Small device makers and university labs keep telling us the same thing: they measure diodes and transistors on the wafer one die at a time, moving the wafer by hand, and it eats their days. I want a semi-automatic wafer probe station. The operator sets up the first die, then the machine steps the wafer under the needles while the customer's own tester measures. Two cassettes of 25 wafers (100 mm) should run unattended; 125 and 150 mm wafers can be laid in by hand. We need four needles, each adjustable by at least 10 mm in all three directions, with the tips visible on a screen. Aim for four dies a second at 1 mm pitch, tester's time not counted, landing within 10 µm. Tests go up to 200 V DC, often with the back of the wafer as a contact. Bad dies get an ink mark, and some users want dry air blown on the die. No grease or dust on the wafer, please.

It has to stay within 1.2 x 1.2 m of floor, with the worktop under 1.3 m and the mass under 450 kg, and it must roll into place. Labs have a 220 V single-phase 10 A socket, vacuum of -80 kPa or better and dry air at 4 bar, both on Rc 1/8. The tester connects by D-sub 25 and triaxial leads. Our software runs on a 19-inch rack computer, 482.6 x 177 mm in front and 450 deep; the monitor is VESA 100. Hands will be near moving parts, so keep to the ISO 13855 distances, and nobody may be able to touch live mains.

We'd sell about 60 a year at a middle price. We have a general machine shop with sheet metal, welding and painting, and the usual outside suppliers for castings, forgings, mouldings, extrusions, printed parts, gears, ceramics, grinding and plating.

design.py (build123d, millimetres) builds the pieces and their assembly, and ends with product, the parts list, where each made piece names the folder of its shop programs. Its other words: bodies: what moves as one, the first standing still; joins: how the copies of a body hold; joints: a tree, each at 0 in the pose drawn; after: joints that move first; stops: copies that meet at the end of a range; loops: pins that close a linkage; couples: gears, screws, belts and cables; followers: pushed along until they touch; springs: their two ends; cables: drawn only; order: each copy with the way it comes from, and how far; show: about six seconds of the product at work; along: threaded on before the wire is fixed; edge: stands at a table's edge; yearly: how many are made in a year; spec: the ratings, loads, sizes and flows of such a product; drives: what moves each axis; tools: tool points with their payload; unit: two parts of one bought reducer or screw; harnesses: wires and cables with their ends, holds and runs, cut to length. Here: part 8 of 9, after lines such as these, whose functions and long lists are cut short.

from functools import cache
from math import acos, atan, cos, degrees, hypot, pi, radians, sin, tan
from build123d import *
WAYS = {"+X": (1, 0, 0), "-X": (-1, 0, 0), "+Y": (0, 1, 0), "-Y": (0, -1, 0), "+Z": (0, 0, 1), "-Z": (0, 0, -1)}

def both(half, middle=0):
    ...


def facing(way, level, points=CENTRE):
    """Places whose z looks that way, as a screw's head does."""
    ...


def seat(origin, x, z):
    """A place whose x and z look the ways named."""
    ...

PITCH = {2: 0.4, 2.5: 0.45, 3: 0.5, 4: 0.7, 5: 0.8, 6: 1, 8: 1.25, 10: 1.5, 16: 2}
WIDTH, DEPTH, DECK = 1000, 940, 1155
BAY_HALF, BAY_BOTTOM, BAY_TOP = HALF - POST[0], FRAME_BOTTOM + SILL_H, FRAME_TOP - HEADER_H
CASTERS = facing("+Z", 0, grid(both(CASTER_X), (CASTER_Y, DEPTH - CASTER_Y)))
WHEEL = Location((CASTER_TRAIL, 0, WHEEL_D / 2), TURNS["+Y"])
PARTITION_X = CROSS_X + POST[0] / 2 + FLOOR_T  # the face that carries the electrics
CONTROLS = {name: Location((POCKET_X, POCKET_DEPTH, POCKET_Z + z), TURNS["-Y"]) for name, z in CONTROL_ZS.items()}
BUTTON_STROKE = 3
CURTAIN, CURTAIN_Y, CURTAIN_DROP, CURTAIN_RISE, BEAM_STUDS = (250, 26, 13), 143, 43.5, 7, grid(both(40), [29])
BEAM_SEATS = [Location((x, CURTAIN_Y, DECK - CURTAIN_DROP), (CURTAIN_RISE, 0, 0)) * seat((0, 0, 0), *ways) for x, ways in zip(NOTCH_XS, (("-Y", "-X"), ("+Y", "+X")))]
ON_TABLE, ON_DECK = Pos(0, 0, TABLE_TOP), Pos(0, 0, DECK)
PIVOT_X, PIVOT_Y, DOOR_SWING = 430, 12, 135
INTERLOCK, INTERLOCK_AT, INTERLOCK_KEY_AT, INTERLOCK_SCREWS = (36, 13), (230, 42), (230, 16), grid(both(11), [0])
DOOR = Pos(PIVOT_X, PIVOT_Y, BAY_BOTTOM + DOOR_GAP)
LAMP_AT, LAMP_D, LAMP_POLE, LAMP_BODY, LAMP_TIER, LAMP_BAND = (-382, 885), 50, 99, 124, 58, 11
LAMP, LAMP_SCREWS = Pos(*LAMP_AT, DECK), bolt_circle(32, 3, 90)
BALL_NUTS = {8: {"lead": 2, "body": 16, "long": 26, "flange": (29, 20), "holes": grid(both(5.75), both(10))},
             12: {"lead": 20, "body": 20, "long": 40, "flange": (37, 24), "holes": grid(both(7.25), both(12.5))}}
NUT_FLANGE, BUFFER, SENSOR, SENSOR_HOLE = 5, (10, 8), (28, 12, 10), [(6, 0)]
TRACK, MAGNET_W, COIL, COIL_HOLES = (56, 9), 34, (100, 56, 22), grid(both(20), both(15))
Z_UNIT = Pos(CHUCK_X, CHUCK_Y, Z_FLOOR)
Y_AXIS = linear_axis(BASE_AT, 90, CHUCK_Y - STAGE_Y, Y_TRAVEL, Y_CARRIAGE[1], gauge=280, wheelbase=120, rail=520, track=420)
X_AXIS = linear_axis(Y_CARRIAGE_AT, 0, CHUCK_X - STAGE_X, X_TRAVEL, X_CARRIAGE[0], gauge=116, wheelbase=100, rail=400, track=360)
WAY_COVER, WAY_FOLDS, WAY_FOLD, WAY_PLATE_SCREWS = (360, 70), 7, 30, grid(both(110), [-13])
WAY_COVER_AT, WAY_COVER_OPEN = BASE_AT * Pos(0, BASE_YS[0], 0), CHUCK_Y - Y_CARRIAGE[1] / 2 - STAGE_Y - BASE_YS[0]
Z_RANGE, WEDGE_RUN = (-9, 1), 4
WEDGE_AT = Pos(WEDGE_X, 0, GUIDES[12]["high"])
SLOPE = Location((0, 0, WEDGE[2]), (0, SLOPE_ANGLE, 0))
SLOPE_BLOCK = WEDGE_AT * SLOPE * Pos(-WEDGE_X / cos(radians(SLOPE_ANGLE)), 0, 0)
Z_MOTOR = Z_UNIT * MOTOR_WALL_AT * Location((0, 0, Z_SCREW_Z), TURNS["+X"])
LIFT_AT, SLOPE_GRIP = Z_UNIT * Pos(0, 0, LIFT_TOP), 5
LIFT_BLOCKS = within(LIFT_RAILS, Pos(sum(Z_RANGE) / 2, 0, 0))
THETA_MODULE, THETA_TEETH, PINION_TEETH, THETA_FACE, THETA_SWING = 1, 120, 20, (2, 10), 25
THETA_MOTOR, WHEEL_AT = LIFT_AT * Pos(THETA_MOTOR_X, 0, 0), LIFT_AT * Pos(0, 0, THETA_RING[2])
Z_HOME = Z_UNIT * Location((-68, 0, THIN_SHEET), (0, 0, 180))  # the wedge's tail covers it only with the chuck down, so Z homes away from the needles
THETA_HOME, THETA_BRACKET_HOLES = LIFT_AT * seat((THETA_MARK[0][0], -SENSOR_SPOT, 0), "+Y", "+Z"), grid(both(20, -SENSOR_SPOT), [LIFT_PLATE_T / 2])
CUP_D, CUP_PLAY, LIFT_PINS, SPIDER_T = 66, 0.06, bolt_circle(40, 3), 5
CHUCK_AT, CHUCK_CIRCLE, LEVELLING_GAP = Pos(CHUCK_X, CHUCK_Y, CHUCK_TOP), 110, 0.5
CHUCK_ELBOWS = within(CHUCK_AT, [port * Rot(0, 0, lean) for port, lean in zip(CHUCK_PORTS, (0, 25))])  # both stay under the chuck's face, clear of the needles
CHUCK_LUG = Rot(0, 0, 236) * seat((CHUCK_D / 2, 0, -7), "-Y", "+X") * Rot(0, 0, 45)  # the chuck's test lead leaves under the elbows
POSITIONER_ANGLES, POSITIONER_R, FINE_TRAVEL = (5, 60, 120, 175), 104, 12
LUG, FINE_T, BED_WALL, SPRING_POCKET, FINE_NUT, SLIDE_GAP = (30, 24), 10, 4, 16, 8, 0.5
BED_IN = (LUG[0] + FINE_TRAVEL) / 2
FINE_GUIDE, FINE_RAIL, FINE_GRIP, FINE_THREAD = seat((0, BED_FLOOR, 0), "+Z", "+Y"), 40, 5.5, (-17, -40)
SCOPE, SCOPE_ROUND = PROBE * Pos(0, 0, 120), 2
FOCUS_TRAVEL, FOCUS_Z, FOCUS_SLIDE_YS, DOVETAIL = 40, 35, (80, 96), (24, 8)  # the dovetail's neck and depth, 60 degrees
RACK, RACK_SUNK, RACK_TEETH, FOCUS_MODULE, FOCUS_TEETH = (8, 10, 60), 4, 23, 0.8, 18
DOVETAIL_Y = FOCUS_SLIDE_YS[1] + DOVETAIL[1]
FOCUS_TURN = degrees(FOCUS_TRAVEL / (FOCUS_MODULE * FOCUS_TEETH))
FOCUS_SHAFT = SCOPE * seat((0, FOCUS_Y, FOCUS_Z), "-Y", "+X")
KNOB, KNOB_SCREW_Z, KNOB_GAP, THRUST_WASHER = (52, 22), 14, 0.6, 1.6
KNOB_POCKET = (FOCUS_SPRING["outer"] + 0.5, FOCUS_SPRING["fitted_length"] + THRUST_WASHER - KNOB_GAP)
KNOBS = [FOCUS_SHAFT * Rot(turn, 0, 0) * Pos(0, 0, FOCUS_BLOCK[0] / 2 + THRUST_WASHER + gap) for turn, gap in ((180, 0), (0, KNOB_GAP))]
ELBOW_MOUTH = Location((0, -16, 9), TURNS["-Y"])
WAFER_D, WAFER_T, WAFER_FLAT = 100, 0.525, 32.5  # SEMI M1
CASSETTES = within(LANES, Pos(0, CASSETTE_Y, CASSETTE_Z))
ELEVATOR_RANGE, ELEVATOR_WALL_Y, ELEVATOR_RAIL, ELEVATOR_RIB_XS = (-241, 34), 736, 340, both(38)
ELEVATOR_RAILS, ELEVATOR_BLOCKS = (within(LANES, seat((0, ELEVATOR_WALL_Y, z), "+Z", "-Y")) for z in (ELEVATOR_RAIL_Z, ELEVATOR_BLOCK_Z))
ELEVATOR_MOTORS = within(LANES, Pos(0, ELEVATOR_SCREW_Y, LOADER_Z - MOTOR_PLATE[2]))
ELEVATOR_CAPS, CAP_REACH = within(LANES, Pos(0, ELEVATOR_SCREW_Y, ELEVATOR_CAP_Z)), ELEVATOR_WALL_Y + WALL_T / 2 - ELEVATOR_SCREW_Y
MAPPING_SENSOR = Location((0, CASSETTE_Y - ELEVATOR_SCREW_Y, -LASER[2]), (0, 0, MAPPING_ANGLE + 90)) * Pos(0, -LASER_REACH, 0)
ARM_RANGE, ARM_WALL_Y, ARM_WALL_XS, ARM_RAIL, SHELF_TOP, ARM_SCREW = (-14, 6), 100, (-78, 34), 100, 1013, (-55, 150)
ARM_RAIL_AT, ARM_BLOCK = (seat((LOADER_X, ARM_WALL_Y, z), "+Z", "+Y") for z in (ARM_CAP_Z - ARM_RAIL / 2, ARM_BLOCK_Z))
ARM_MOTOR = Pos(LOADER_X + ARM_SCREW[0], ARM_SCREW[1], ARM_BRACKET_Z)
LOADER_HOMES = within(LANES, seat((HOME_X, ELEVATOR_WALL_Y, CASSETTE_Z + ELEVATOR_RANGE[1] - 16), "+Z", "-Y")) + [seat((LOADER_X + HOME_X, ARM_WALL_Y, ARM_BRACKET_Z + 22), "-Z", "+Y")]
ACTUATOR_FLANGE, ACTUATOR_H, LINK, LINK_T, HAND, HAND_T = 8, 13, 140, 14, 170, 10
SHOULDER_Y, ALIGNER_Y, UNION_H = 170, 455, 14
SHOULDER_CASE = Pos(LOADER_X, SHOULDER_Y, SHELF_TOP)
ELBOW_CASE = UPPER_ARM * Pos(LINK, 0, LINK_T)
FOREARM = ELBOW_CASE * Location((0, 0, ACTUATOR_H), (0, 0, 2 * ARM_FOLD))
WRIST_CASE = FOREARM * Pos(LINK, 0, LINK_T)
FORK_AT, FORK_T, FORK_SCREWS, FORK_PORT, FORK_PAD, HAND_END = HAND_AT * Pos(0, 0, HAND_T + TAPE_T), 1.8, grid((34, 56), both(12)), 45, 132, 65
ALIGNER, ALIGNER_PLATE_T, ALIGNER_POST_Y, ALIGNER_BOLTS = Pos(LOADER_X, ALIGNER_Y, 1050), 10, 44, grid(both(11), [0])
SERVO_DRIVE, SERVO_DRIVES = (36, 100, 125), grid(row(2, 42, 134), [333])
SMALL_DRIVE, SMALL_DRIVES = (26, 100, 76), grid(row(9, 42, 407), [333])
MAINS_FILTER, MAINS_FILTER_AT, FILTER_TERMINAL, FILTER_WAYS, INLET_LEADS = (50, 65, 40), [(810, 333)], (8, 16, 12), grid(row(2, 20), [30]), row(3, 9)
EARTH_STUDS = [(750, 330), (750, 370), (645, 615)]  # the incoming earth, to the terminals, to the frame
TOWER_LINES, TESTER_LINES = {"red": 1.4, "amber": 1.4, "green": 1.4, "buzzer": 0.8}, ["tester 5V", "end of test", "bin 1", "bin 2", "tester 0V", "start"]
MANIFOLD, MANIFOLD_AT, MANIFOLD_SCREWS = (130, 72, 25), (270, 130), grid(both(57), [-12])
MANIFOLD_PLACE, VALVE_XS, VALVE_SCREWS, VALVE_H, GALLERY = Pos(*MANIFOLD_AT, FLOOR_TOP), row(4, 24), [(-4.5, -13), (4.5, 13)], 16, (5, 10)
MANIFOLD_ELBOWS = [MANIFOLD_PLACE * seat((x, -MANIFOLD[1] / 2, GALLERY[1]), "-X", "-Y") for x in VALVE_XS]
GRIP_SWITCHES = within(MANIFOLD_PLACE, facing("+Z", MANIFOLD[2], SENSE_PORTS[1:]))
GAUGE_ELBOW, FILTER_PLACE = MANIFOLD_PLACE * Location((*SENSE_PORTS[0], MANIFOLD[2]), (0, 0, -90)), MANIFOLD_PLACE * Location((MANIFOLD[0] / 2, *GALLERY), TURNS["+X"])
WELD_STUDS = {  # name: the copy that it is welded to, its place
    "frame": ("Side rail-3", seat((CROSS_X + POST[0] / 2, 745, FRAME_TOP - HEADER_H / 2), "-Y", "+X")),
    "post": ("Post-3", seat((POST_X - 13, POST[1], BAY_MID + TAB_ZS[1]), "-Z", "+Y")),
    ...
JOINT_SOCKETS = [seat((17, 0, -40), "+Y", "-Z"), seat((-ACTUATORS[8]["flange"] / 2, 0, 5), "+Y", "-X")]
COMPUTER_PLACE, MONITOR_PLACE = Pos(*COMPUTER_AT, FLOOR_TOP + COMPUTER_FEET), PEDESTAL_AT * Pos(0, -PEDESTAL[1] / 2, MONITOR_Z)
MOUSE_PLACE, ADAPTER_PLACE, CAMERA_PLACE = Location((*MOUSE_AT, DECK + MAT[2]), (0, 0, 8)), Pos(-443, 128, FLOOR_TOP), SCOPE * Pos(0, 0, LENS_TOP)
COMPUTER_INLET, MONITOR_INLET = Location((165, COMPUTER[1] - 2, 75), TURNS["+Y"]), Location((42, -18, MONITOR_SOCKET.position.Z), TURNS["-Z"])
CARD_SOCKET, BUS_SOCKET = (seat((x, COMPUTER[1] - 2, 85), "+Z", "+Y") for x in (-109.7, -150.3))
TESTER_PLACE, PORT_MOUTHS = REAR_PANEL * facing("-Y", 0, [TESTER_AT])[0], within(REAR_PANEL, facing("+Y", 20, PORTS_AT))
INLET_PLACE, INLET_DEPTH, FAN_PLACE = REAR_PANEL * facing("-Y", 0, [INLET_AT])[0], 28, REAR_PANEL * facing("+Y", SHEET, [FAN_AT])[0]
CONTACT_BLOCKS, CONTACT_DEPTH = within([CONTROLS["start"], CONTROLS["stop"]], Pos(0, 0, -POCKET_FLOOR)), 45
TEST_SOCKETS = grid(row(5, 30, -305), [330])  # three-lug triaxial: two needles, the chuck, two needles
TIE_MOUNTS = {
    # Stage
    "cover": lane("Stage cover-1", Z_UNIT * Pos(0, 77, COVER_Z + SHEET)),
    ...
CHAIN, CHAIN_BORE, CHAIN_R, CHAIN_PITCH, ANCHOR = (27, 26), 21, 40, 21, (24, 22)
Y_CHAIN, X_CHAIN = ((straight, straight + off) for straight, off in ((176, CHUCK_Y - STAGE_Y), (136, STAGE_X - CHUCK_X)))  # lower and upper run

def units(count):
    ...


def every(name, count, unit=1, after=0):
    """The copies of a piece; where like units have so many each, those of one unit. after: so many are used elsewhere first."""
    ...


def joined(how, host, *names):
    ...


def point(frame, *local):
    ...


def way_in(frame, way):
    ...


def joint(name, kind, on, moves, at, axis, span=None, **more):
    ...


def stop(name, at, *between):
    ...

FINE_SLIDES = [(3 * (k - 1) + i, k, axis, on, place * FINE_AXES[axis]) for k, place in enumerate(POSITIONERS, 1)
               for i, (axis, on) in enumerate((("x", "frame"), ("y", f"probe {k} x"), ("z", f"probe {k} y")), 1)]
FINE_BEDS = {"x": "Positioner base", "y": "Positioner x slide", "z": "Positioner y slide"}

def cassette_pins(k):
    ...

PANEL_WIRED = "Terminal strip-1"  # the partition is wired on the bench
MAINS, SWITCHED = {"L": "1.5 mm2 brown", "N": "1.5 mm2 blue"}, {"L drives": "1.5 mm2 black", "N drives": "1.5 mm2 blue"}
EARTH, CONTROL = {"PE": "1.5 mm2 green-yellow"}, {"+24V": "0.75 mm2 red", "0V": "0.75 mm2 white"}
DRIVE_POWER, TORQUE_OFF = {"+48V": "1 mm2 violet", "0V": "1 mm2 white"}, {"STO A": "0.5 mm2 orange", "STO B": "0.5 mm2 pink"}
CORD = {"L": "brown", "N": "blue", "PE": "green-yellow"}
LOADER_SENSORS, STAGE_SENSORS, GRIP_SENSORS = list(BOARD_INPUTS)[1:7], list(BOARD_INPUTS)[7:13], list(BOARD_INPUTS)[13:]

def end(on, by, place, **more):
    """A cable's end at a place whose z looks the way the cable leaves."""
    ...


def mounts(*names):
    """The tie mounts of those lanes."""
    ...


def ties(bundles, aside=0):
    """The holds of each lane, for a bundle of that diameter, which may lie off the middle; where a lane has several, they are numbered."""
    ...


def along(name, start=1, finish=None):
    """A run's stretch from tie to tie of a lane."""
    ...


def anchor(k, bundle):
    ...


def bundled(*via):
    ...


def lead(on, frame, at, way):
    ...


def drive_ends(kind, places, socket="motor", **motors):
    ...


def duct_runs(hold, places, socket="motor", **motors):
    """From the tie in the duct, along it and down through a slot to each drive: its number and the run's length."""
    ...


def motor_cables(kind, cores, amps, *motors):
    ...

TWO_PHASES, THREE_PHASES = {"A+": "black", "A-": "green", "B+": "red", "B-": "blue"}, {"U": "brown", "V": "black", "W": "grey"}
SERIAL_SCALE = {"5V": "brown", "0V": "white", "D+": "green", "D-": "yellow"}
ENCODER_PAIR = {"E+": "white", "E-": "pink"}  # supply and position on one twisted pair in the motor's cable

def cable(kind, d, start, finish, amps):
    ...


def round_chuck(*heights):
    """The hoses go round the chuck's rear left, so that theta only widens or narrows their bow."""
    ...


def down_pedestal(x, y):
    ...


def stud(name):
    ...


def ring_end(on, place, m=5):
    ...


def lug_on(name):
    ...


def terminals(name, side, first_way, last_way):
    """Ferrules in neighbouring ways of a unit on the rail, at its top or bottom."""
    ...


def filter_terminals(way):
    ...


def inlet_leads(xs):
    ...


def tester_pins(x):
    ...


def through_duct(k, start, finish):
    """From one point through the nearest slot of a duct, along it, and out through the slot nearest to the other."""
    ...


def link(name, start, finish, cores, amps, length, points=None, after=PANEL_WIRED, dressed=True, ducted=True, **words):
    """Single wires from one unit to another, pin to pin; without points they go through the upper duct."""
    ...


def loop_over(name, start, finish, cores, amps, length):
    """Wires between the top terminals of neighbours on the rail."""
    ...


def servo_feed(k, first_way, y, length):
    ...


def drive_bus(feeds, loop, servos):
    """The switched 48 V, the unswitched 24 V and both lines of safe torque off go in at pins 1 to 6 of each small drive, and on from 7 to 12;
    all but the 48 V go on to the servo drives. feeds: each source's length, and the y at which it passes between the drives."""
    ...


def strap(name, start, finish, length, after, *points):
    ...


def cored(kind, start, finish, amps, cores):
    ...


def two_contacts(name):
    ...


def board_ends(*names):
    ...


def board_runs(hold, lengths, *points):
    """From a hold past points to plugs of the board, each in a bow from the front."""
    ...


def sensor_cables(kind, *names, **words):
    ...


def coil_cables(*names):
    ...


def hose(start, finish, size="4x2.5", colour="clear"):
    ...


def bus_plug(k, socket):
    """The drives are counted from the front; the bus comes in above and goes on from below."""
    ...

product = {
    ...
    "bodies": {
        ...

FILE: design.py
        "elevator 1": ["Loader block-1", "Lift slide-1", *every("Loader block screw", 4, 1), *every("Lift slide screw", 2, 1), "Elevator ball nut-1",
            *every("Elevator nut screw", 4, 1), "Elevator table-1", *cassette_pins(1), "Cassette base-1", *every("Cassette side", 2, 1), "Cassette top-1",
                *every("Cassette base screw", 4, 1), *every("Cassette top screw", 4, 1), "Seat pin-1", "Home dog-1", *every("Home dog screw", 2, 1)],
        "elevator 2": ["Loader block-2", "Lift slide-2", *every("Loader block screw", 4, 2), *every("Lift slide screw", 2, 2), "Elevator ball nut-2",
            *every("Elevator nut screw", 4, 2), "Elevator table-2", *cassette_pins(2), "Cassette base-2", *every("Cassette side", 2, 2), "Cassette top-2",
                *every("Cassette base screw", 4, 2), *every("Cassette top screw", 4, 2), "Seat pin-2", "Home dog-2", *every("Home dog screw", 2, 2)],
        "arm lift": ["Loader block-3", "Lift slide-3", *every("Loader block screw", 4, 3), *every("Lift slide screw", 2, 3), "Arm ball nut-1", *every("Arm nut screw", 4),
            "Arm shelf-1", "Shoulder case-1", *every("Shoulder screw", 4), "Home dog-3", *every("Home dog screw", 2, 3)],
        **{f"elevator screw {k}": [f"Elevator ball screw-{k}", f"Top bearing inner-{k}"] for k in units(2)},
        "arm screw": ["Arm ball screw-1"],
        "upper arm": ["Shoulder output-1", "Upper arm-1", *every("Shoulder screw", 6, after=4), "Joint case-1", *every("Joint case screw", 4, 1), *mounts("hanger"), "Cable hanger-1",
            *every("Hanger screw", 2)],
        "forearm": ["Wrist case-1", "Joint output-1", *every("Joint case screw", 4, 2), "Forearm-1", *every("Joint case screw", 6, after=8), *mounts("forearm")],
        "hand": ["Wrist output-1", "Hand-1", "Hand seal-1", *every("Hand screw", 6), "Hand plug-1", "Fork-1", "Fork tape-1", *every("Fork screw", 4), "Wafer-1"],
        "pre-aligner": ["Aligner shaft-1", "Aligner chuck-1", "Aligner chuck screw-1"],
        **{f"probe {k} {axis} screw": [f"Fine screw-{n}", f"Fine screw clip-{n}"] for n, k, axis, _, _ in FINE_SLIDES},
    },
    "joins": [
        # The frame is MIG welded and dressed; shell, collar and pedestal are TIG welded, the door's facings and the baffle spot welded.
        *[[f"{rail}-{k}", f"Post-{post}", "weld"] for rail in ("Sill", "Header") for k in units(2) for post in (k, k + 2)],
        *[[f"{rail}-{k}", f"Post-{post}", "weld"] for rail in ("Side sill", "Side rail") for k in units(2) for post in (2 * k - 1, 2 * k)],
        *joined("weld", "Side sill-3", *every("Sill", 2)), *joined("weld", "Side rail-3", *every("Header", 2)),
        *[[f"Corner plate-{k}", f"Post-{k}", "weld"] for k in units(4)],
        *[[f"Corner plate-{k}", f"Sill-{2 - k % 2}", "weld"] for k in units(4)],
        *[[tab, f"Post-{post}", "weld"] for k, post in enumerate((2, 1, 3, 4, 4, 2), 1) for tab in every("Panel tab", 2, k)],
        *joined("weld", "Table plate-1", *every("Header", 2), *every("Side rail", 3), *every("Upper post", 6)),
        *joined("weld", "Top rail-1", *every("Upper post", 3, 1), "Rear beam-1", "Deck rail-1"),
        *joined("weld", "Top rail-2", *every("Upper post", 3, 2), "Rear beam-1", "Deck rail-1"),
        *joined("weld", "Deck bearer-1", "Deck rail-1", *every("Bearer arm", 2)), *joined("weld", "Bearer post-1", "Table plate-1", "Bearer arm-2"),
        *joined("weld", "Door jamb-1", "Sill-1", "Header-1"), ["Door stop-1", "Post-1", "weld"],
        *joined("weld", "Front shell-1", *every("Shell cheek", 2), *every("Notch lip", 2), "Notch sill-1", "Switch pocket-1"),
        *joined("weld", "Loader deck-1", *every("Opening collar", 2)),
        *joined("weld", "Door pan-1", "Left door facing-1", "Right door facing-1"),
        ["Pedestal foot-1", "Pedestal-1", "weld"], ["Bay baffle-1", "Lower rear panel-1", "weld"],
        *joined("press", "Notch lip-1", *every("Beam stud", 2, 1)), *joined("press", "Notch lip-2", *every("Beam stud", 2, 2)),
        *joined("snap", "Probe deck-1", *every("Deck grommet", 2)), ["Beam grommet-1", "Rear beam-1", "snap"], *joined("snap", "Camera tube-1", *every("Tube grommet", 2)),
        *joined("snap", "Rear beam-1", "Foot grommet-1", "Cord grommet-1"), ["Pedestal grommet-1", "Pedestal back-1", "snap"],
        ["Switch clip-1", "Pressure switch-1", "clamp"],
        *joined("rests", "Floor-1", "Computer-1", "Light adapter-1"),
        ["Mouse mat-1", "Front shell-1", "rests"], ["Mouse mat-1", "Loader deck-1", "rests"], ["Mouse-1", "Mouse mat-1", "rests"],
        ["Y scale-1", "Base-1", "glue"], ["X scale-1", "Y carriage-1", "glue"],
        ["Pin post-1", "Pin bridge-1", "press"], *joined("press", "Pin spider-1", *every("Lift pin", 3)),
        *[[f"Positioner magnet-{k}", f"Positioner base-{k}", "glue"] for k in units(4)], *joined("magnet", "Platen-1", *every("Positioner magnet", 4)),
        *[[f"Fine stop pin-{n}", f"{FINE_BEDS[axis]}-{k}", "press"] for n, k, axis, _, _ in FINE_SLIDES],
        *[[f"Fine screw clip-{n}", f"Fine screw-{n}", "snap"] for n, *_ in FINE_SLIDES],
        *[[f"Probe arm bush-{k}", f"Positioner z slide-{k}", "press"] for k in units(4)], ["Camera cap-1", "Camera tube-1", "press"],
        *[[f"Top bearing outer-{k}", f"Elevator cap-{k}", "press"] for k in units(2)], *[[f"Top bearing inner-{k}", f"Elevator ball screw-{k}",
            "press"] for k in units(2)],
        *[[pin, f"Elevator table-{k}", "press"] for k in units(2) for pin in cassette_pins(k)], *[[f"Seat pin-{k}", f"Cassette base-{k}", "press"] for k in units(2)],
        *[[f"Cassette base-{k}", f"Elevator table-{k}", "rests"] for k in units(2)],
        ["Fork tape-1", "Fork-1", "glue"], ["Wafer-1", "Fork-1", "rests"],
        *joined("snap", "DIN rail-1", "Breaker-1", "Contactor-1", "Safety relay-1", "Control supply-1", "Drive supply-1", "Terminal strip-1"),
        *joined("press", "Partition-1", *every("Earth stud", 3), *every("Board standoff", 4)), *joined("press", "Door pan-1", *every("Key stud", 2)),
        *[[stud(name), host, "weld"] for name, (host, _) in WELD_STUDS.items()],  # by capacitor discharge; the paint is masked round them
        *joined("snap", "Table plate-1", *every("Table grommet", 3), "Front grommet-1"), *joined("snap", "Partition-1", *every("Partition grommet", 2)),
        *[[f"Duct lid-{k}", f"Cable duct-{k}", "snap"] for k in units(2)],
        *joined("press", "X carriage-1", *every("Side plate dowel", 2)),
        *[[copy, mounted["host"], "glue"] for name, mounted in TIE_MOUNTS.items() for copy in mounts(name)],
    ],
    "joints": [
        joint("door", "hinge", "frame", "door", point(DOOR, 0, 0, 0), "+Z", [0, DOOR_SWING]),
        joint("start", "slide", "frame", "start button", point(CONTROLS["start"], 0, 0, 0), "+Y", [0, BUTTON_STROKE]),
        joint("emergency stop", "slide", "frame", "stop button", point(CONTROLS["stop"], 0, 0, 0), "+Y", [0, BUTTON_STROKE]),
        *[joint(f"swivel {k}", "hinge", "frame", f"caster {k}", point(caster, 0, 0, 108), "+Z") for k, caster in enumerate(CASTERS, 1)],
        *[joint(f"wheel {k}", "hinge", f"caster {k}", f"wheel {k}", point(caster * WHEEL, 0, 0, 0), "+Y") for k, caster in enumerate(CASTERS, 1)],
        joint("y axis", "slide", "frame", "y carriage", point(Y_AXIS["blocks"][0], 0, 0, 9), "+Y", Y_AXIS["range"]),
        joint("x axis", "slide", "y carriage", "x carriage", point(X_AXIS["blocks"][0], 0, 0, 9), "+X", X_AXIS["range"]),
        joint("z axis", "slide", "x carriage", "lift", point(Z_UNIT * LIFT_BLOCKS[0], 0, 0, 6), "+Z", Z_RANGE),
        joint("wedge", "slide", "x carriage", "wedge", point(Z_UNIT * WEDGE_AT, 0, 0, -7), "+X", [WEDGE_RUN * z for z in Z_RANGE]),
        joint("z screw", "hinge", "x carriage", "z screw", point(Z_MOTOR, 0, 0, 0), "+X"),
        joint("theta", "hinge", "lift", "chuck", point(LIFT_AT, 0, 0, 6), "+Z", both(THETA_SWING)),
        joint("theta pinion", "hinge", "lift", "theta pinion", point(THETA_MOTOR, 0, 0, 0), "+Z"),
        joint("lift pins", "slide", "chuck", "lift pins", point(CHUCK_AT, *LIFT_PINS[0], -6), "+Z", [-Z_RANGE[1], -Z_RANGE[0]]),
        *[joint(f"probe {k} {axis}", "slide", on, f"probe {k} {axis}", point(place * FINE_GUIDE, 0, 0, 4.5), way_in(place, "+Z"), both(FINE_TRAVEL / 2),
                **({"after": {"z axis": Z_RANGE[0]}} if axis == "z" else {})) for _, k, axis, on, place in FINE_SLIDES],
        *[joint(f"probe {k} {axis} screw", "hinge", on, f"probe {k} {axis} screw", point(place, 0, 0, BED_IN), way_in(place, "+Z")) for _, k, axis, on,
            place in FINE_SLIDES],
        joint("focus", "slide", "frame", "microscope", point(SCOPE, 0, DOVETAIL_Y - 4, FOCUS_Z), "+Z", both(FOCUS_TRAVEL / 2)),
        joint("focus knob", "hinge", "frame", "focus knob", point(FOCUS_SHAFT, 0, 0, 0), "+X", both(FOCUS_TURN), holds_by=["Focus knob-1", "Focus washer-1"]),
        *[joint(f"elevator {k}", "slide", "frame", f"elevator {k}", point(place, 0, 0, 9), "+Z", ELEVATOR_RANGE) for k, place in enumerate(ELEVATOR_BLOCKS, 1)],
        *[joint(f"elevator screw {k}", "hinge", "frame", f"elevator screw {k}", point(place, 0, 0, 0), "+Z") for k, place in enumerate(ELEVATOR_MOTORS, 1)],
        joint("arm lift", "slide", "frame", "arm lift", point(ARM_BLOCK, 0, 0, 9), "+Z", ARM_RANGE),
        joint("arm screw", "hinge", "frame", "arm screw", point(ARM_MOTOR, 0, 0, 0), "+Z"),
        joint("shoulder", "hinge", "arm lift", "upper arm", point(SHOULDER_CASE, 0, 0, 4), "+Z", [-35, 95]),
        joint("elbow", "hinge", "upper arm", "forearm", point(ELBOW_CASE, 0, 0, 4), "+Z", [-85, 10]),
        joint("wrist", "hinge", "forearm", "hand", point(WRIST_CASE, 0, 0, 4), "+Z", [-40, 100]),
        joint("pre-aligner", "hinge", "frame", "pre-aligner", point(ALIGNER, 0, 0, 0), "+Z"),
    ],

    "stops": [
        stop("door", 0, "Door pan-1", "Door catch-1"), stop("door", DOOR_SWING, "Right door facing-1", "Post-3"),
        *[stop("start", at, "Start button-1", "Start bezel-1") for at in (0, BUTTON_STROKE)],
        *[stop("emergency stop", at, "Stop mushroom-1", "Stop bezel-1") for at in (0, BUTTON_STROKE)],
        *[stop("y axis", at, "Y carriage-1", f"Axis buffer-{k}") for k, at in enumerate(Y_AXIS["range"], 1)],
        *[stop("x axis", at, "X carriage-1", f"Axis buffer-{k}") for k, at in enumerate(X_AXIS["range"], 3)],
        *[stop("z axis", at, "Wedge-1", f"Wedge buffer-{k}") for k, at in enumerate(Z_RANGE, 1)],
        *[stop(f"probe {k} {axis}", FINE_TRAVEL / 2, f"Positioner {axis} slide-{k}", f"{FINE_BEDS[axis]}-{k}") for _, k, axis, _, _ in FINE_SLIDES],
        *[stop(f"probe {k} {axis}", -FINE_TRAVEL / 2, f"Fine block-{n}", f"Fine stop pin-{n}") for n, k, axis, _, _ in FINE_SLIDES],
        stop("focus knob", -FOCUS_TURN, "Focus stop screw-1", "Focus block-1"), stop("focus knob", FOCUS_TURN, "Focus stop screw-2", "Focus block-1"),
        *[stop(f"elevator {k}", ELEVATOR_RANGE[0], f"Lift slide-{k}", f"Lower buffer-{k}") for k in units(2)],
        *[stop(f"elevator {k}", ELEVATOR_RANGE[1], f"Elevator table-{k}", f"Upper buffer-{k}") for k in units(2)],
        stop("arm lift", ARM_RANGE[0], "Lift slide-3", "Lower buffer-3"), stop("arm lift", ARM_RANGE[1], "Loader block-3", "Axis buffer-5"),
    ],
    "loops": [
        {"type": "slot", "between": ["wedge", "lift"], "at": point(Z_UNIT * SLOPE_BLOCK, 0, 0, 5.6), "axis": WAYS["+Y"], "along": way_in(SLOPE, "+X")},
    ],
    "couples": [
        {"follows": "z screw", "drive": "wedge", "ratio": -360 / BALL_NUTS[8]["lead"], "between": ["Z ball screw-1", "Z ball nut-1"], "unit": True},
        {"follows": "theta pinion", "drive": "theta", "ratio": -THETA_TEETH / PINION_TEETH, "between": ["Theta pinion-1", "Theta wheel-1"]},
        *[{"follows": f"probe {k} {axis}", "drive": f"probe {k} {axis} screw", "ratio": -PITCH[3] / 360, "between": [f"Positioner {axis} slide-{k}", f"Fine screw-{n}"]}
          for n, k, axis, _, _ in FINE_SLIDES],
        {"follows": "focus", "drive": "focus knob", "ratio": -pi * FOCUS_MODULE * FOCUS_TEETH / 360, "between": ["Focus rack-1", "Focus pinion-1"]},
        *[{"follows": f"elevator screw {k}", "drive": f"elevator {k}", "ratio": -360 / BALL_NUTS[12]["lead"],
           "between": [f"Elevator ball screw-{k}", f"Elevator ball nut-{k}"], "unit": True} for k in units(2)],
        {"follows": "arm screw", "drive": "arm lift", "ratio": -360 / BALL_NUTS[8]["lead"], "between": ["Arm ball screw-1", "Arm ball nut-1"], "unit": True},
    ],
    "followers": [
        {"joint": "lift pins", "between": ["Pin spider-1", "Pin post-1"], "toward": -1},
    ],
    "springs": [
        *[{"copy": f"Fine spring-{n}", "from": [on, point(place, 0, 0, BED_IN)], "to": [f"probe {k} {axis}", point(place, 0, 0, LUG[0] / 2 - SPRING_POCKET)]}
          for n, k, axis, on, place in FINE_SLIDES],
        {"copy": "Way cover bellows-1", "from": ["frame", point(WAY_COVER_AT, 0, 0, WAY_COVER[1] - WAY_FOLD / 2)],
         "to": ["y carriage", point(WAY_COVER_AT, 0, WAY_COVER_OPEN, WAY_COVER[1] - WAY_FOLD / 2)]},
        {"copy": "Focus spring-1", "from": ["focus knob", point(KNOBS[1], 0, 0, KNOB_POCKET[1])], "to": ["frame", point(KNOBS[1], 0, 0, THRUST_WASHER - KNOB_GAP)]},
    ],
    # Z and the arm's lift need no brake: their loads turn the screws with under 0.01 N m, half of what the unpowered steppers hold.
    # An elevator's motor stalls at 0.5 N m, which is 140 N on the 20 mm lead. Going down, its load of 55 N at most adds to that: hence the finger gap round the cassettes.
    "drives": [
        {"joint": "y axis", "by": ["Y magnet track-1", "Y coil-1"], "rated": 100, "peak": 300, "speed": 200, "brake": False},
        {"joint": "x axis", "by": ["X magnet track-1", "X coil-1"], "rated": 100, "peak": 300, "speed": 200, "brake": False},
        {"joint": "z axis", "by": ["Z motor-1", "Z ball screw-1"], "rated": 1500, "peak": 3000, "speed": 15, "brake": False},
        {"joint": "theta", "by": ["Theta motor-1", "Theta shaft-1"], "rated": 1, "peak": 1.4, "speed": 30, "brake": False},
        *[{"joint": f"elevator {k}", "by": [f"Elevator motor-{k}", f"Elevator ball screw-{k}"], "rated": 110, "peak": 140, "speed": 50,
            "brake": True} for k in units(2)],
        {"joint": "arm lift", "by": ["Arm motor-1", "Arm ball screw-1"], "rated": 400, "peak": 900, "speed": 20, "brake": False},
        {"joint": "shoulder", "by": ["Shoulder case-1", "Shoulder output-1"], "rated": 4, "peak": 11, "speed": 120, "brake": False},
        {"joint": "elbow", "by": ["Joint case-1", "Joint output-1"], "rated": 2, "peak": 4.8, "speed": 120, "brake": False},
        {"joint": "wrist", "by": ["Wrist case-1", "Wrist output-1"], "rated": 2, "peak": 4.8, "speed": 120, "brake": False},
        {"joint": "pre-aligner", "by": ["Aligner motor-1", "Aligner shaft-1"], "rated": 0.2, "peak": 0.3, "speed": 360, "brake": False},
    ],
    "tools": [
        {"on": "Chuck-1", "at": point(CHUCK_AT, 0, 0, 0), "payload_kg": 5},  # wafer and needle load
        {"on": "Fork-1", "at": point(FORK_AT, HAND, 0, FORK_T), "payload_kg": 0.05},
        *[{"on": f"Elevator table-{k}", "at": point(place, 0, 0, 0), "payload_kg": 2} for k, place in enumerate(CASSETTES, 1)],
    ],
    "harnesses": [
        link("Inlet", inlet_leads(INLET_LEADS[:2]), filter_terminals("-Y"), MAINS, 4.5, 155, [[200, 865, 262], [165, 825, 250], [150, 810, 262]], "@rear panel", dressed=False),
        link("Inlet earth", inlet_leads(INLET_LEADS[2:]), lug_on(1), EARTH, 0, 235, [[192, 840, 262], [165, 770, 262], [130, 750, 295]], "@rear panel", dressed=False),
        link("Breaker feed", filter_terminals("+Y"), terminals("Breaker", "bottom", 1, 2), MAINS, 4.5, 804),
        loop_over("Terminal feed", terminals("Breaker", "top", 1, 2), terminals("Terminal strip", "top", 1, 2), MAINS, 4.5, 99),
        link("Terminal earth", lug_on(2), terminals("Terminal strip", "bottom", 15, 15), EARTH, 0, 647,
             [[PARTITION_X + 6, EARTH_STUDS[1][0], 395], *through_duct(2, [PARTITION_X + 25, *EARTH_STUDS[1]], terminals("Terminal strip", "bottom", 15, 15)["at"])]),
        link("Control supply feed", terminals("Terminal strip", "bottom", 1, 3), terminals("Control supply", "bottom", 1, 3), MAINS | EARTH, 0.7, 465),
        loop_over("Contactor feed", terminals("Terminal strip", "top", 13, 14), terminals("Contactor", "top", 1, 2), MAINS, 3, 205),
        link("Contactor output", terminals("Contactor", "bottom", 1, 2), terminals("Terminal strip", "bottom", 16, 17), SWITCHED, 3, 251),
        link("Drive supply feed", terminals("Terminal strip", "bottom", 18, 20), terminals("Drive supply", "bottom", 1, 3), SWITCHED | EARTH, 2.4, 422),
        link("Drive supply output", terminals("Drive supply", "bottom", 4, 5), terminals("Terminal strip", "bottom", 25, 26), DRIVE_POWER, 4.6, 396),
        servo_feed(1, 21, 197, 508), servo_feed(2, 23, 211, 481), drive_bus({"supply": (339, 603), "logic": (362, 554), "relay": (447, 512)}, 138, (145, 80)),
        link("Control supply output", terminals("Control supply", "bottom", 6, 7), terminals("Terminal strip", "bottom", 27, 28), CONTROL, 2, 326),
        link("Safety relay feed", terminals("Terminal strip", "bottom", 29, 30), terminals("Safety relay", "bottom", 11, 12), CONTROL, 0.3, 255),
        link("Contactor coil", terminals("Safety relay", "bottom", 3, 6), terminals("Contactor", "bottom", 4, 7),
             {"coil": "0.75 mm2 red", "0V": "0.75 mm2 white", "mirror out": "0.75 mm2 grey", "mirror in": "0.75 mm2 orange"}, 0.15, 158, ducted=False),
        link("Fan", lead("Fan-1", FAN_PLACE, (60, 40, 12), "+X"), terminals("Terminal strip", "bottom", 31, 32), {"+24V": "AWG22 red", "0V": "AWG22 black"}, 0.2, 738,
             [[215, 915, 470], [165, 885, 447], [155, 840, 445], *through_duct(2, [150, 800, 500], terminals("Terminal strip", "bottom", 31, 32)["at"])[2:]], "@rear panel"),
        link("Tester interlock", tester_pins(14), terminals("Safety relay", "bottom", 13, 14), {"interlock out": "AWG22 orange", "interlock in": "AWG22 grey"}, 0.1, 576,
             [[186, 895, 368], [172, 884, 425], [168, 840, 440], *through_duct(2, [168, 800, 500], terminals("Safety relay", "bottom", 13, 14)["at"])[2:]], "@rear panel"),
        strap("Frame", lug_on(3), lug_on("frame"), 100, "@electrics", [130, 695, 640]),
        strap("Door", lug_on("post"), lug_on("door"), 250, "Door pivot-2", [458, 72, 505], [423, 62, 465], [380, 25, 500]),
        strap("Shell", lug_on("table front"), lug_on("shell"), 172, "@shell", [466, 70, 700], [466, 22, 725]),
        strap("Rear panel", lug_on("sill"), lug_on("rear panel"), 155, "@rear panel", [0, 892, 200], [36, 915, 235]),
        strap("Socket panel", lug_on("table left"), lug_on("socket panel"), 172, "@socket panel", [-409, 870, 700], [-406, 918, 725]),
        strap("Base", lug_on("table rear"), lug_on("base"), 100, "Earth screw-1", [-185, 665, 715]),
        {"name": "Front panel", "after": mounts("relay")[0],
         "ends": {**{name: lead(f"Beam sensor-{k}", BEAM_SEATS[k - 1], (side * (CURTAIN[0] / 2 - 6), -5, 6.5), "-Y")
                     for k, (name, side) in enumerate((("emitter", 1), ("receiver", -1)), 1)},
                  **{name: end(copy, "ferrule", place * seat((15, 0, 10 - CONTACT_DEPTH), "+Y", "+X"), pitch=7)
                     for name, copy, place in zip(("start", "stop"), ("Contact block-1", "Stop contact block-1"), CONTACT_BLOCKS)},
                  "door": lead("Door switch-1", Pos(*INTERLOCK_AT, BAY_TOP), (0, 13, -7), "+Y"),
                  "vacuum": lead("Pressure switch-1", CONTROLS["switch"], (10, -10, -25), "-Z"), **board_ends("vacuum"),
                  "gauge": end("Pressure switch-1", "fitting", CONTROLS["switch"] * facing("-Z", -35)[0]), "gallery": end("Manifold elbow-5", "fitting", GAUGE_ELBOW * ELBOW_MOUTH),
                  **{f"{name}_in": terminals("Safety relay", "top", *ways)
                     for name, ways in (("stop", (1, 4)), ("start", (5, 6)), ("door", (7, 10)), ("receiver", (11, 14)), ("emitter", (15, 16)))}},
         "holds": ties({"shell": 6, "shell drop": 6, "panel table": 13, "panel under": 13, "interlock": 5, "relay": 13, "switch under": 4, "gauge under": 4, "gauge drop": 4}),
         "runs": [["emitter", 105, [-362, 12, 1052], *along("shell"), 110, [424, 9, 1022], *along("shell drop"), 145, [445, 30, 722], "panel table"],
                  ["receiver", 110, [-24, 12, 1052], "shell 4"],
                  ["start", 215, [450, 50, 830], [450, 45, 735], "panel table"], ["stop", 150, [445, 48, 775], [447, 48, 725], "panel table"],
                  ["vacuum", 275, [412, 72, 885], [438, 62, 800], [443, 50, 725], "panel table"], ["gauge", 295, [405, 90, 890], [436, 72, 800], [442, 52, 725], "panel table"],
                  bundled("panel table", 285, [445, 165, 712], [445, 203, 688], [435, 260, 660], *along("panel under"), 120, [174, 338, 674], "relay"),
                  ["panel under 2", 110, [190, 302, 676], *along("gauge under"), 125, [160, 95, 670], [134, 78, 645], *along("gauge drop"), 190, [138, 76, 270], [188, 78, 236], [198, 103, 222], "gallery"],
                  ["relay", 96, *along("switch under")], *board_runs("switch under 2", {"vacuum": 220}, [150, 612, 660], [156, 630, 605], [180, 645, 586]),
                  ["door", 165, [210, 100, 645], [160, 138, 668], *along("interlock"), 106, "relay"],
                  *[["relay", length, [150, y, 660], f"{name}_in"]
                    for name, length, y in (("stop", 95, 420), ("start", 110, 430), ("door", 120, 440), ("receiver", 130, 452), ("emitter", 140, 462))]],
         "cables": [cored("4x0.34 cable", "stop", "stop_in", 0.05, two_contacts("stop")), cored("4x0.25 cable", "door", "door_in", 0.05, two_contacts("door")),
                    cored("2x0.34 cable", "start", "start_in", 0.05, {"start out": "brown", "start in": "white"}),
                    cored("4x0.25 cable", "receiver", "receiver_in", 0.1, {"+24V": "brown", "0V": "blue", "curtain A": "black", "curtain B": "white"}),
                    cored("2x0.25 cable", "emitter", "emitter_in", 0.1, {"+24V": "brown", "0V": "blue"}), *sensor_cables("3x0.14 cable", "vacuum"), hose("gauge", "gallery")]},
        {"name": "Mains cords", "after": "Mouse-1",
         "ends": {"computer": end("Computer-1", "C13", COMPUTER_PLACE * COMPUTER_INLET), "monitor": end("Monitor-1", "C13", MONITOR_PLACE * MONITOR_INLET),
                  "adapter": lead("Light adapter-1", ADAPTER_PLACE, (8, 37.5, 17), "+Y"),
                  **{f"{name}_feed": terminals("Terminal strip", "bottom", *ways) for name, ways in (("computer", (4, 6)), ("monitor", (7, 9)), ("adapter", (10, 11)))}},
         "holds": ties({"cord duct": 13, "cord window": 13, "cord floor": 10, "cord side": 6.5, "cord riser": 6.5, "cord upper": 6.5, "cord pedestal": 6.5}),
         "runs": [*[{"via": [f"{name}_feed", length, [150, y, 470], [150, y + 25, 440], [140, 480, 445], "cord duct"], "in": "Cable duct-2"}
                    for name, length, y in (("computer", 454, 183), ("monitor", 440, 197), ("adapter", 426, 211))],
                  ["cord duct", 320, [150, 615, 445], [160, 638, 420], [150, 645, 360], [119, 665, 335], [98, 715, 342], "cord window"],
                  ["cord window", 360, [85, 815, 340], [40, 780, 300], [12, 660, 275], "computer"],
                  bundled("cord window", 270, [102, 820, 325], [75, 835, 245], [30, 823, 203], "cord floor 1"),
                  [*along("cord floor"), 170, [-380, 796, 196], *along("cord side"), 155, [-422, 240, 198], "adapter"],
                  ["monitor", 390, [-46, 866, 1325], [-18, 868, 1280], [-8, 925, 1262], [-50, 972, 1272], [-100, 943, 1282], [-108, 900, 1265], "cord pedestal",
                   365, *down_pedestal(-5, 3), [-100, 868, 1040], [-110, 842, 990], [-130, 845, 945], *along("cord upper"),
                   165, [-142, 831, 688], *along("cord riser"), 215, [-115, 838, 240], [-70, 824, 202], "cord floor 1"]],
         "cables": [cored("3x1 black mains cable", "computer_feed", "computer", 1.2, CORD), cored("3x1 black mains cable", "monitor_feed", "monitor", 0.2, CORD),
                    cored("2x1 black mains cable", "adapter_feed", "adapter", 0.1, {"L": "brown", "N": "blue"})]},
        {"name": "Stage", "after": mounts("stage duct")[0],
         "ends": {"y": lead("Y coil-1", Y_AXIS["coil"], (COIL[0] / 2, 15, -6), "+X"), "x": lead("X coil-1", X_AXIS["coil"], (-COIL[0] / 2, 18, -6), "-X"),
                  "z": lead("Z motor-1", Z_MOTOR, (0, 21, -37), "+Y"), "theta": lead("Theta motor-1", THETA_MOTOR, (0, 21, -27), "+Y"),
                  **drive_ends("Servo drive", SERVO_DRIVES, y=1, x=2), **drive_ends("Small drive", SMALL_DRIVES, z=1, theta=2),
                  **{f"zone{k}": end(f"Chuck elbow-{k}", "fitting", CHUCK_ELBOWS[k - 1] * ELBOW_MOUTH) for k in units(2)},
                  **{f"valve{k}": end(f"Manifold elbow-{k}", "fitting", MANIFOLD_ELBOWS[k - 1] * ELBOW_MOUTH) for k in units(2)},
                  **{f"limit {k}": lead(f"Limit sensor-{k}", place, (SENSOR[0] / 2 * WAYS[way][0], 0, 5), way)
                     for k, (place, way) in enumerate(zip(Y_AXIS["sensors"] + X_AXIS["sensors"], ("-X", "+X", "+X", "+X")), 1)},
                  "z home": lead("Z home sensor-1", Z_HOME, (SENSOR[0] / 2, 0, 4), "+X"), "theta home": lead("Theta home sensor-1", THETA_HOME, (SENSOR[0] / 2, 0, 5), "+X"),
                  "y_scale": lead("Read head-1", Y_AXIS["head"], (18, 0, -8), "+X"), "x_scale": lead("Read head-2", X_AXIS["head"], (-18, 0, -8), "-X"),
                  "chuck": ring_end("Chuck lead screw-1", CHUCK_AT * CHUCK_LUG, 3), "test": end("Test socket-3", "BNC", ON_TABLE * facing("-Y", DEPTH - 19, TEST_SOCKETS)[2], keyed="numbered sleeves"),
                  **drive_ends("Servo drive", SERVO_DRIVES, "scale", y_scale=1, x_scale=2), **board_ends(*STAGE_SENSORS)},
         "holds": {"x_moving": anchor(4, 16), "x_fixed": anchor(3, 16), "y_moving": anchor(2, 16), "y_fixed": anchor(1, 16), **ties({"y rear": 7}, aside=3),
                   **ties({"cover": 8, "z unit": 9, "z motor": 4, "y coil": 9, "base front": 3, "base": 6, "trough": 18, "chuck lead": 2, "stage": 18, "stage drop": 16,
                           "stage duct": 14, "stage hose": 8, "stage hose riser": 8, "stage floor": 8})},
         "runs": [["zone1", 230, *round_chuck(1078, 1070, 1060), "cover"], ["zone2", 245, [-277, 284, 1062], *round_chuck(1058, 1058, 1056), "cover"],
                  ["chuck", 282, [-272, 248, 1056], *round_chuck(1053, 1053, 1053), "cover"],
                  bundled("cover", 190, [-135, 374, 1050], [-118, 374, 1030], [-145, 382, 1008], "z unit", 185, [-258, 380, 1014], [-296, 398, 998], [-258, 413, 979], "x_moving"),
                  ["theta", 145, [-122, 360, 992], [-160, 385, 1002], "z unit"], ["z home", 200, [-286, 314, 923], [-292, 348, 932], [-294, 388, 958], [-266, 412, 974], "x_moving"],
                  ["z", 165, [-304, 370, 956], [-268, 410, 976], "x_moving"], ["theta home", 170, [-244, 352, 1016], [-275, 388, 1000], [-262, 412, 979], "x_moving"],
                  ["x", 210, [-255, 322, 896], [-270, 337, 896], [-279, 362, 903], [-283, 395, 940], [-258, 412, 970], "x_moving"],
                  ["x_scale", 215, [-258, 213, 894], [-281, 214, 915], [-283, 228, 950], [-292, 262, 974], "z motor", 180, [-297, 370, 978], [-268, 411, 976], "x_moving"],
                  {"via": ["x_moving", round(sum(X_CHAIN) + pi * CHAIN_R), "x_fixed"], "chain": True},
                  bundled("x_fixed", 295, [-290, 420, 897], [-345, 455, 906], [-395, 458, 912], [-419, 420, 914], "y_moving"),
                  ["y", 140, [-203, 382, 844], [-240, 404, 850], "y coil"], bundled("y coil", 215, [-345, 425, 868], [-385, 452, 893], [-417, 422, 912], "y_moving"),
                  ["limit 3", 200, [-355, 395, 886], [-378, 440, 895], [-405, 450, 908], [-419, 420, 912], "y_moving"],
                  ["limit 4", 220, [-2, 391, 887], [12, 403, 881], [2, 408, 866], [-30, 405, 865], [-90, 403, 871], "y rear 1"],
                  ["y_scale", 158, [-88, 385, 842], [-92, 410, 853], [-112, 408, 868], *along("y rear"), 80, "y coil"],
                  {"via": ["y_moving", round(sum(Y_CHAIN) + pi * CHAIN_R), "y_fixed"], "chain": True},
                  bundled("y_fixed", 131, *along("trough"), 270, [-417, 662, 829], [-402, 700, 795], [-355, 715, 728], *along("stage"),
                          330, [55, 765, 706], [100, 835, 730], [142, 846, 690], "stage drop", 240, [134, 892, 500], [133, 875, 442], "stage duct"),
                  ["limit 1", 110, "base front", 191, *along("base"), 210, [-296, 552, 832], [-330, 566, 832], [-385, 570, 832], [-414, 592, 832], "trough 2"], ["limit 2", 49, "base 2"],
                  ["trough 2", 150, [-412, 662, 838], [-375, 664, 856], [-353, 654, 882], "chuck lead", 360, [-345, 680, 1000], [-310, 820, 1018], "test"],
                  *duct_runs("stage duct", SERVO_DRIVES, y=(1, 771), x=(2, 729)), *duct_runs("stage duct", SMALL_DRIVES, z=(1, 650), theta=(2, 608)),
                  *duct_runs("stage duct", SERVO_DRIVES, "scale", y_scale=(1, 772), x_scale=(2, 730)),
                  *board_runs("stage drop", dict(zip(STAGE_SENSORS, (260, 245, 235, 225, 210, 200))), [145, 860, 572], [195, 838, 566]),
                  ["stage 3", 235, [25, 745, 706], [45, 840, 702], *along("stage hose"), 305, [280, 868, 712], [312, 842, 690], [280, 808, 615], *along("stage hose riser"),
                   140, [260, 772, 208], *along("stage floor")],
                  *[["stage floor 4", 358, [x, 230, 235], [x, 145, 288], [x, 87, 258], f"valve{k}"] for k, x in enumerate((234, 258), 1)]],
         "cables": [*motor_cables("3x0.25 screened chain cable", THREE_PHASES, 2.5, "y", "x"), *motor_cables("4x0.14 screened chain cable", TWO_PHASES, 1.5, "theta"),
                    *motor_cables("6x0.14 screened chain cable", TWO_PHASES | ENCODER_PAIR, 1.5, "z"),
                    *[hose(f"zone{k}", f"valve{k}") for k in units(2)], *sensor_cables("3x0.14 chain cable", *STAGE_SENSORS, d=3),  # thin-walled PUR sensor leads
                    *motor_cables("4x0.14 screened chain cable", SERIAL_SCALE, 0.1, "y_scale", "x_scale"), cable("coax", 1.8, "chuck", "test", 0.5)]},
        {"name": "Loader", "after": mounts("loader duct")[0],
         "ends": {"lift": lead("Arm motor-1", ARM_MOTOR, (21, 0, -38), "+X"), "shoulder": lead("Shoulder case-1", SHOULDER_CASE, (28, 0, -31), "+X"),
                  "elbow": end("Joint case-1", "JST GH 6", ELBOW_CASE * JOINT_SOCKETS[0]),
                  "wrist": end("Wrist case-1", "JST GH 6", WRIST_CASE * JOINT_SOCKETS[1], fitted_in_place=True),
                  "aligner": lead("Aligner motor-1", ALIGNER, (-21, 0, -40), "-X"),
                  **{f"elevator{k}": lead(f"Elevator motor-{k}", ELEVATOR_MOTORS[k - 1], (0, 28.5, -83), "+Y") for k in units(2)},
                  **drive_ends("Small drive", SMALL_DRIVES, lift=3, shoulder=4, elbow=5, wrist=6, aligner=7, elevator1=8, elevator2=9),
                  **{f"elevator home {k}": lead(f"Loader home sensor-{k}", LOADER_HOMES[k - 1], (-4, -SENSOR[1] / 2, 5), "-Y") for k in units(2)},
                  **{f"mapping {k}": lead(f"Mapping sensor-{k}", ELEVATOR_CAPS[k - 1] * MAPPING_SENSOR, (0, -4, 6), "-Y") for k in units(2)},
                  **{f"brake {k}": lead(f"Elevator motor-{k}", ELEVATOR_MOTORS[k - 1], (-14, 28.5, -88), "+Y") for k in units(2)},
                  "arm home": lead("Loader home sensor-3", LOADER_HOMES[2], (SENSOR[0] / 2, 0, 5), "+X"),
                  "edge": lead("Edge sensor-1", ALIGNER, (0, WAFER_D / 2 + 17, ALIGNER_PLATE_T + 9), "+Y"), **board_ends(*LOADER_SENSORS, "brake 1", "brake 2"),
                  "hand": end("Wrist case-1", "fitting", WRIST_CASE * facing("-Z", -40 - UNION_H)[0]),
                  "spindle": end("Aligner motor-1", "fitting", ALIGNER * facing("-Z", -48 - UNION_H)[0]),
                  **{f"valve{k}": end(f"Manifold elbow-{k}", "fitting", MANIFOLD_ELBOWS[k - 1] * ELBOW_MOUTH) for k in (3, 4)}},
         "holds": ties({"forearm": 4, "hanger": 8, "arm wall": 11, "arm foot": 13, "post front": 9, "post back": 4, "post foot": 9, "elevator wall": 9, "loader": 15,
                        "loader drop": 15, "loader duct": 15, "elevator riser": 10, "loader hose": 8, "loader hose riser": 8, "loader floor": 8}),
         "runs": [["wrist", 34, "forearm", 255, *[point(FOREARM, *p) for p in ((48, 0, 42), (18, 0, 48), (0, 0, 20), (0, 0, -55))], "hanger"],
                  ["hand", 260, [285, 285, 975], [330, 285, 945], [385, 268, 975], [420, 240, 975], "hanger"],
                  ["elbow", 61, "hanger", 320, [420, 230, 860], [365, 185, 838], [312, 130, 835], "arm wall"],
                  ["shoulder", 275, [345, 158, 965], [338, 118, 895], [303, 108, 825], "arm wall"], ["lift", 135, [285, 135, 842], "arm wall"], ["arm home", 140, "arm wall"],
                  bundled("arm wall", 185, [290, 122, 728], [245, 162, 715], "arm foot", 145, [130, 245, 710], *along("loader"),
                          265, [112, 755, 715], [125, 802, 735], [142, 830, 690], "loader drop", 275, [150, 880, 510], [140, 855, 454], "loader duct"),
                  ["aligner", 170, [226, 460, 985], [265, 478, 935], "post front 1"], ["spindle", 110, [279, 465, 940], "post front 1"],
                  [*along("post front"), 130, [258, 482, 728], "post foot", 130, [135, 510, 712], "loader 3"],
                  ["edge", 130, [279, 540, 1055], [279, 524, 1005], *along("post back"), 140, [262, 520, 732], [228, 498, 715], "post foot"],
                  ["elevator home 1", 195, [250, 724, 1066], [258, 726, 1096], [266, 744, 1108], [276, 762, 1085], "elevator wall 1"],
                  ["elevator home 2", 195, [406, 742, 1048], [385, 762, 1050], [305, 762, 1050], "elevator wall 1"],
                  ["mapping 1", 160, [280, 722, 1094], [284, 742, 1108], [282, 763, 1085], "elevator wall 1"],
                  ["mapping 2", 250, [432, 730, 1085], [408, 764, 1072], [305, 766, 1058], "elevator wall 1"],
                  bundled(*along("elevator wall"), 295, [274, 788, 748], [248, 818, 734], [200, 826, 730], [160, 828, 690], "loader drop"),
                  *board_runs("loader drop", dict(zip(LOADER_SENSORS, (295, 285, 240, 330, 235, 213))), [148, 836, 575], [198, 800, 568]),
                  *[[name, length, [x, 755, 612], [238, 790, 580], "elevator riser"] for name, length, x in (("elevator1", 160, 206), ("brake 1", 170, 195))],
                  *[[name, length, [x, 742, 615], [252, 762, 608], [240, 790, 578], "elevator riser"] for name, length, x in (("elevator2", 225, 335), ("brake 2", 215, 322))],
                  bundled("elevator riser", 300, [238, 810, 485], [215, 862, 460], [180, 884, 455], [148, 858, 455], "loader duct"),
                  *[["loader duct", length, [150, 755, 452], [168, y, 460], [172, y, 490], f"brake {k} plug"] for k, y, length in ((1, 729, 145), (2, 743, 135))],
                  *duct_runs("loader duct", SMALL_DRIVES, lift=(3, 517), shoulder=(4, 476), elbow=(5, 434), wrist=(6, 392), aligner=(7, 349), elevator1=(8, 307), elevator2=(9, 265)),
                  ["loader 4", 205, [128, 755, 714], [180, 796, 712], "loader hose", 260, [280, 816, 712], [310, 826, 690], [285, 822, 615], *along("loader hose riser"),
                   160, [272, 785, 208], *along("loader floor")],
                  *[["loader floor 4", 355, [x, 230, 235], [x, 145, 288], [x, 87, 258], f"valve{k}"] for k, x in ((3, 282), (4, 306))]],
         "cables": [*motor_cables("6x0.14 robot cable", THREE_PHASES | {"PE": "green-yellow"} | ENCODER_PAIR, 0.6, "shoulder", "elbow", "wrist"),
                    *motor_cables("6x0.14 cable", TWO_PHASES | ENCODER_PAIR, 1.5, "lift", "elevator1", "elevator2"), *motor_cables("4x0.25 cable", TWO_PHASES, 2, "aligner"),
                    *sensor_cables("3x0.14 cable", *LOADER_SENSORS), *coil_cables("brake 1", "brake 2"), hose("hand", "valve3"), hose("spindle", "valve4")]},
        {"name": "Valves", "after": mounts("valve floor")[0],
         "ends": {**{f"valve {k}": lead(f"Vacuum valve-{k}", MANIFOLD_PLACE, (x + 4, 9.5, MANIFOLD[2] + 30), "+Y") for k, x in enumerate(VALVE_XS, 1)},
                  **{name: lead(f"Grip sensor-{k}", GRIP_SWITCHES[k - 1], (0, 0, 26), "+Z") for k, name in enumerate(GRIP_SENSORS, 1)},
                  **board_ends(*[f"valve {k}" for k in units(4)], *GRIP_SENSORS)},
         "holds": ties({"valve floor": 10, "valve riser": 10}),
         "runs": [*[[f"valve {k}", length, [MANIFOLD_AT[0] + x, 180, 236], "valve floor 1"] for k, (x, length) in enumerate(zip(VALVE_XS, (220, 225, 230, 240)), 1)],
                  *[[name, length, [x + 4, 112, 260], [x + 12, 140, 268], [x + 8, 200, 240], "valve floor 1"] for name, x, length in zip(GRIP_SENSORS, (282, 306), (295, 305))],
                  *board_runs("valve riser 1", dict(zip(GRIP_SENSORS, (310, 320))), [236, 800, 462], [228, 720, 490], [212, 678, 528]),
                  bundled(*along("valve riser"), 155, [238, 785, 208], "valve floor 4"), bundled(*along("valve floor")),
                  *board_runs("valve riser 1", {"valve 1": 265, "valve 2": 255, "valve 3": 245, "valve 4": 235}, [236, 800, 462], [214, 752, 498])],
         "cables": [*coil_cables(*[f"valve {k}" for k in units(4)]), *sensor_cables("3x0.14 cable", *GRIP_SENSORS)]},
        {"name": "Vacuum supply", "after": "@rear panel",
         "ends": {"port": end("Vacuum port-1", "fitting", PORT_MOUTHS[0]), "filter": end("Vacuum filter-1", "fitting", FILTER_PLACE * Pos(0, 0, 64))},
         "holds": ties({"supply floor": 6}),
         "runs": [["filter", 120, [432, 160, 196], *along("supply floor"), 235, [400, 815, 212], [338, 868, 258], "port"]], "cables": [hose("port", "filter", "6x4", "blue")]},
        {"name": "Tower", "after": "Lamp pole-1",
         "ends": {"tower": lead("Lamp pole-1", LAMP, (0, 0, 0), "-Z"), **board_ends("tower")},
         "holds": {**ties({"tower beam": 4.5, "tower riser": 4.5}), **ties({"tower lane": 4.5, "deck lane": 4.5, "deck riser": 4.5}, aside=3.5)},
         "runs": [["tower", 165, [*LAMP_AT, 1105], [-350, 885, 1084], "tower beam", 140, [-218, 870, 1094], *along("tower riser"), 195, [-175, 895, 715], "tower lane",
                   141, "deck lane", 278, [128, 907, 715], [170, 844, 696], [216, 833, 655], "deck riser"], *board_runs("deck riser", {"tower": 200}, [238, 832, 555], [218, 805, 518])],
         "cables": [cored("5x0.14 cable", "tower", "tower plug", 0.2, dict(zip([*TOWER_LINES, "0V"], ("red", "yellow", "green", "white", "black"))))]},
        {"name": "Tester", "after": "@rear panel",
         "ends": {"socket": end("Tester socket-1", "solder", TESTER_PLACE * facing("-Z", -8)[0], pitch=2.77), **board_ends("tester")},
         "runs": board_runs("socket", {"tester": 335}, [205, 860, 375], [225, 820, 490]),
         "cables": [cored("6x0.14 screened cable", "socket", "tester plug", 0.02, dict(zip(TESTER_LINES, ("brown", "green", "yellow", "grey", "white", "pink"))))]},
        {"name": "Board feed", "after": PANEL_WIRED, "ends": {"strip": terminals("Terminal strip", "bottom", 33, 34), **board_ends("supply")},
         "runs": [{"via": ["strip", 496, *through_duct(2, terminals("Terminal strip", "bottom", 33, 34)["at"], [172, 669, 520]), [172, 669, 523], "supply plug"],
                   "in": "Cable duct-2", "dressed": True}],
         "wires": [[net, f"strip.{pin}", f"supply plug.{pin}", wire, 1.4] for pin, (net, wire) in enumerate(CONTROL.items(), 1)]},
        {"name": "Brake enable", "after": PANEL_WIRED, "ends": {"relay": terminals("Safety relay", "bottom", 15, 16), **board_ends("enable")},
         "runs": [{"via": ["relay", 378, *through_duct(2, terminals("Safety relay", "bottom", 15, 16)["at"], [160, 645, 520]), [160, 645, 560], [160, 669, 560], "enable plug"],
                   "in": "Cable duct-2", "dressed": True}],
         "wires": [[net, f"relay.{pin}", f"enable plug.{pin}", wire, 0.2] for pin, (net, wire) in enumerate((("+24VF", "AWG22 red"), ("+24VS", "AWG22 orange")), 1)]},
        {"name": "Card cable", "after": "Mouse-1", "ends": {"computer": end("Computer-1", "D-sub 37", COMPUTER_PLACE * CARD_SOCKET), **board_ends("card")},
         "holds": ties({"card floor": 8, "card riser": 8}),
         "runs": [["computer", 240, [-258, 640, 265], [-220, 690, 212], *along("card floor"), 425, [50, 690, 228], [119, 680, 276], [200, 720, 292], [238, 785, 345], "card riser",
                   195, [250, 770, 470], [246, 748, 522], [218, 740, 544], "card plug"]],
         "cables": [cable("grey 37-core screened data cable", 8, "computer", "card plug", 0.1)]},
        {"name": "Drive bus cable", "after": "Mouse-1", "ends": {"computer": end("Computer-1", "RJ45", COMPUTER_PLACE * BUS_SOCKET), "drive": bus_plug(11, "in")},
         "holds": ties({"bus floor": 4}),
         "runs": [["computer", 240, [-295, 600, 265], [-235, 640, 208], *along("bus floor"), 445, [50, 645, 228], [119, 645, 274], [225, 635, 282], [275, 595, 325], [255, 577, 356], "drive"]],
         "cables": [cable("green Cat6 patch cable", 4, "computer", "drive", 0.02)]},
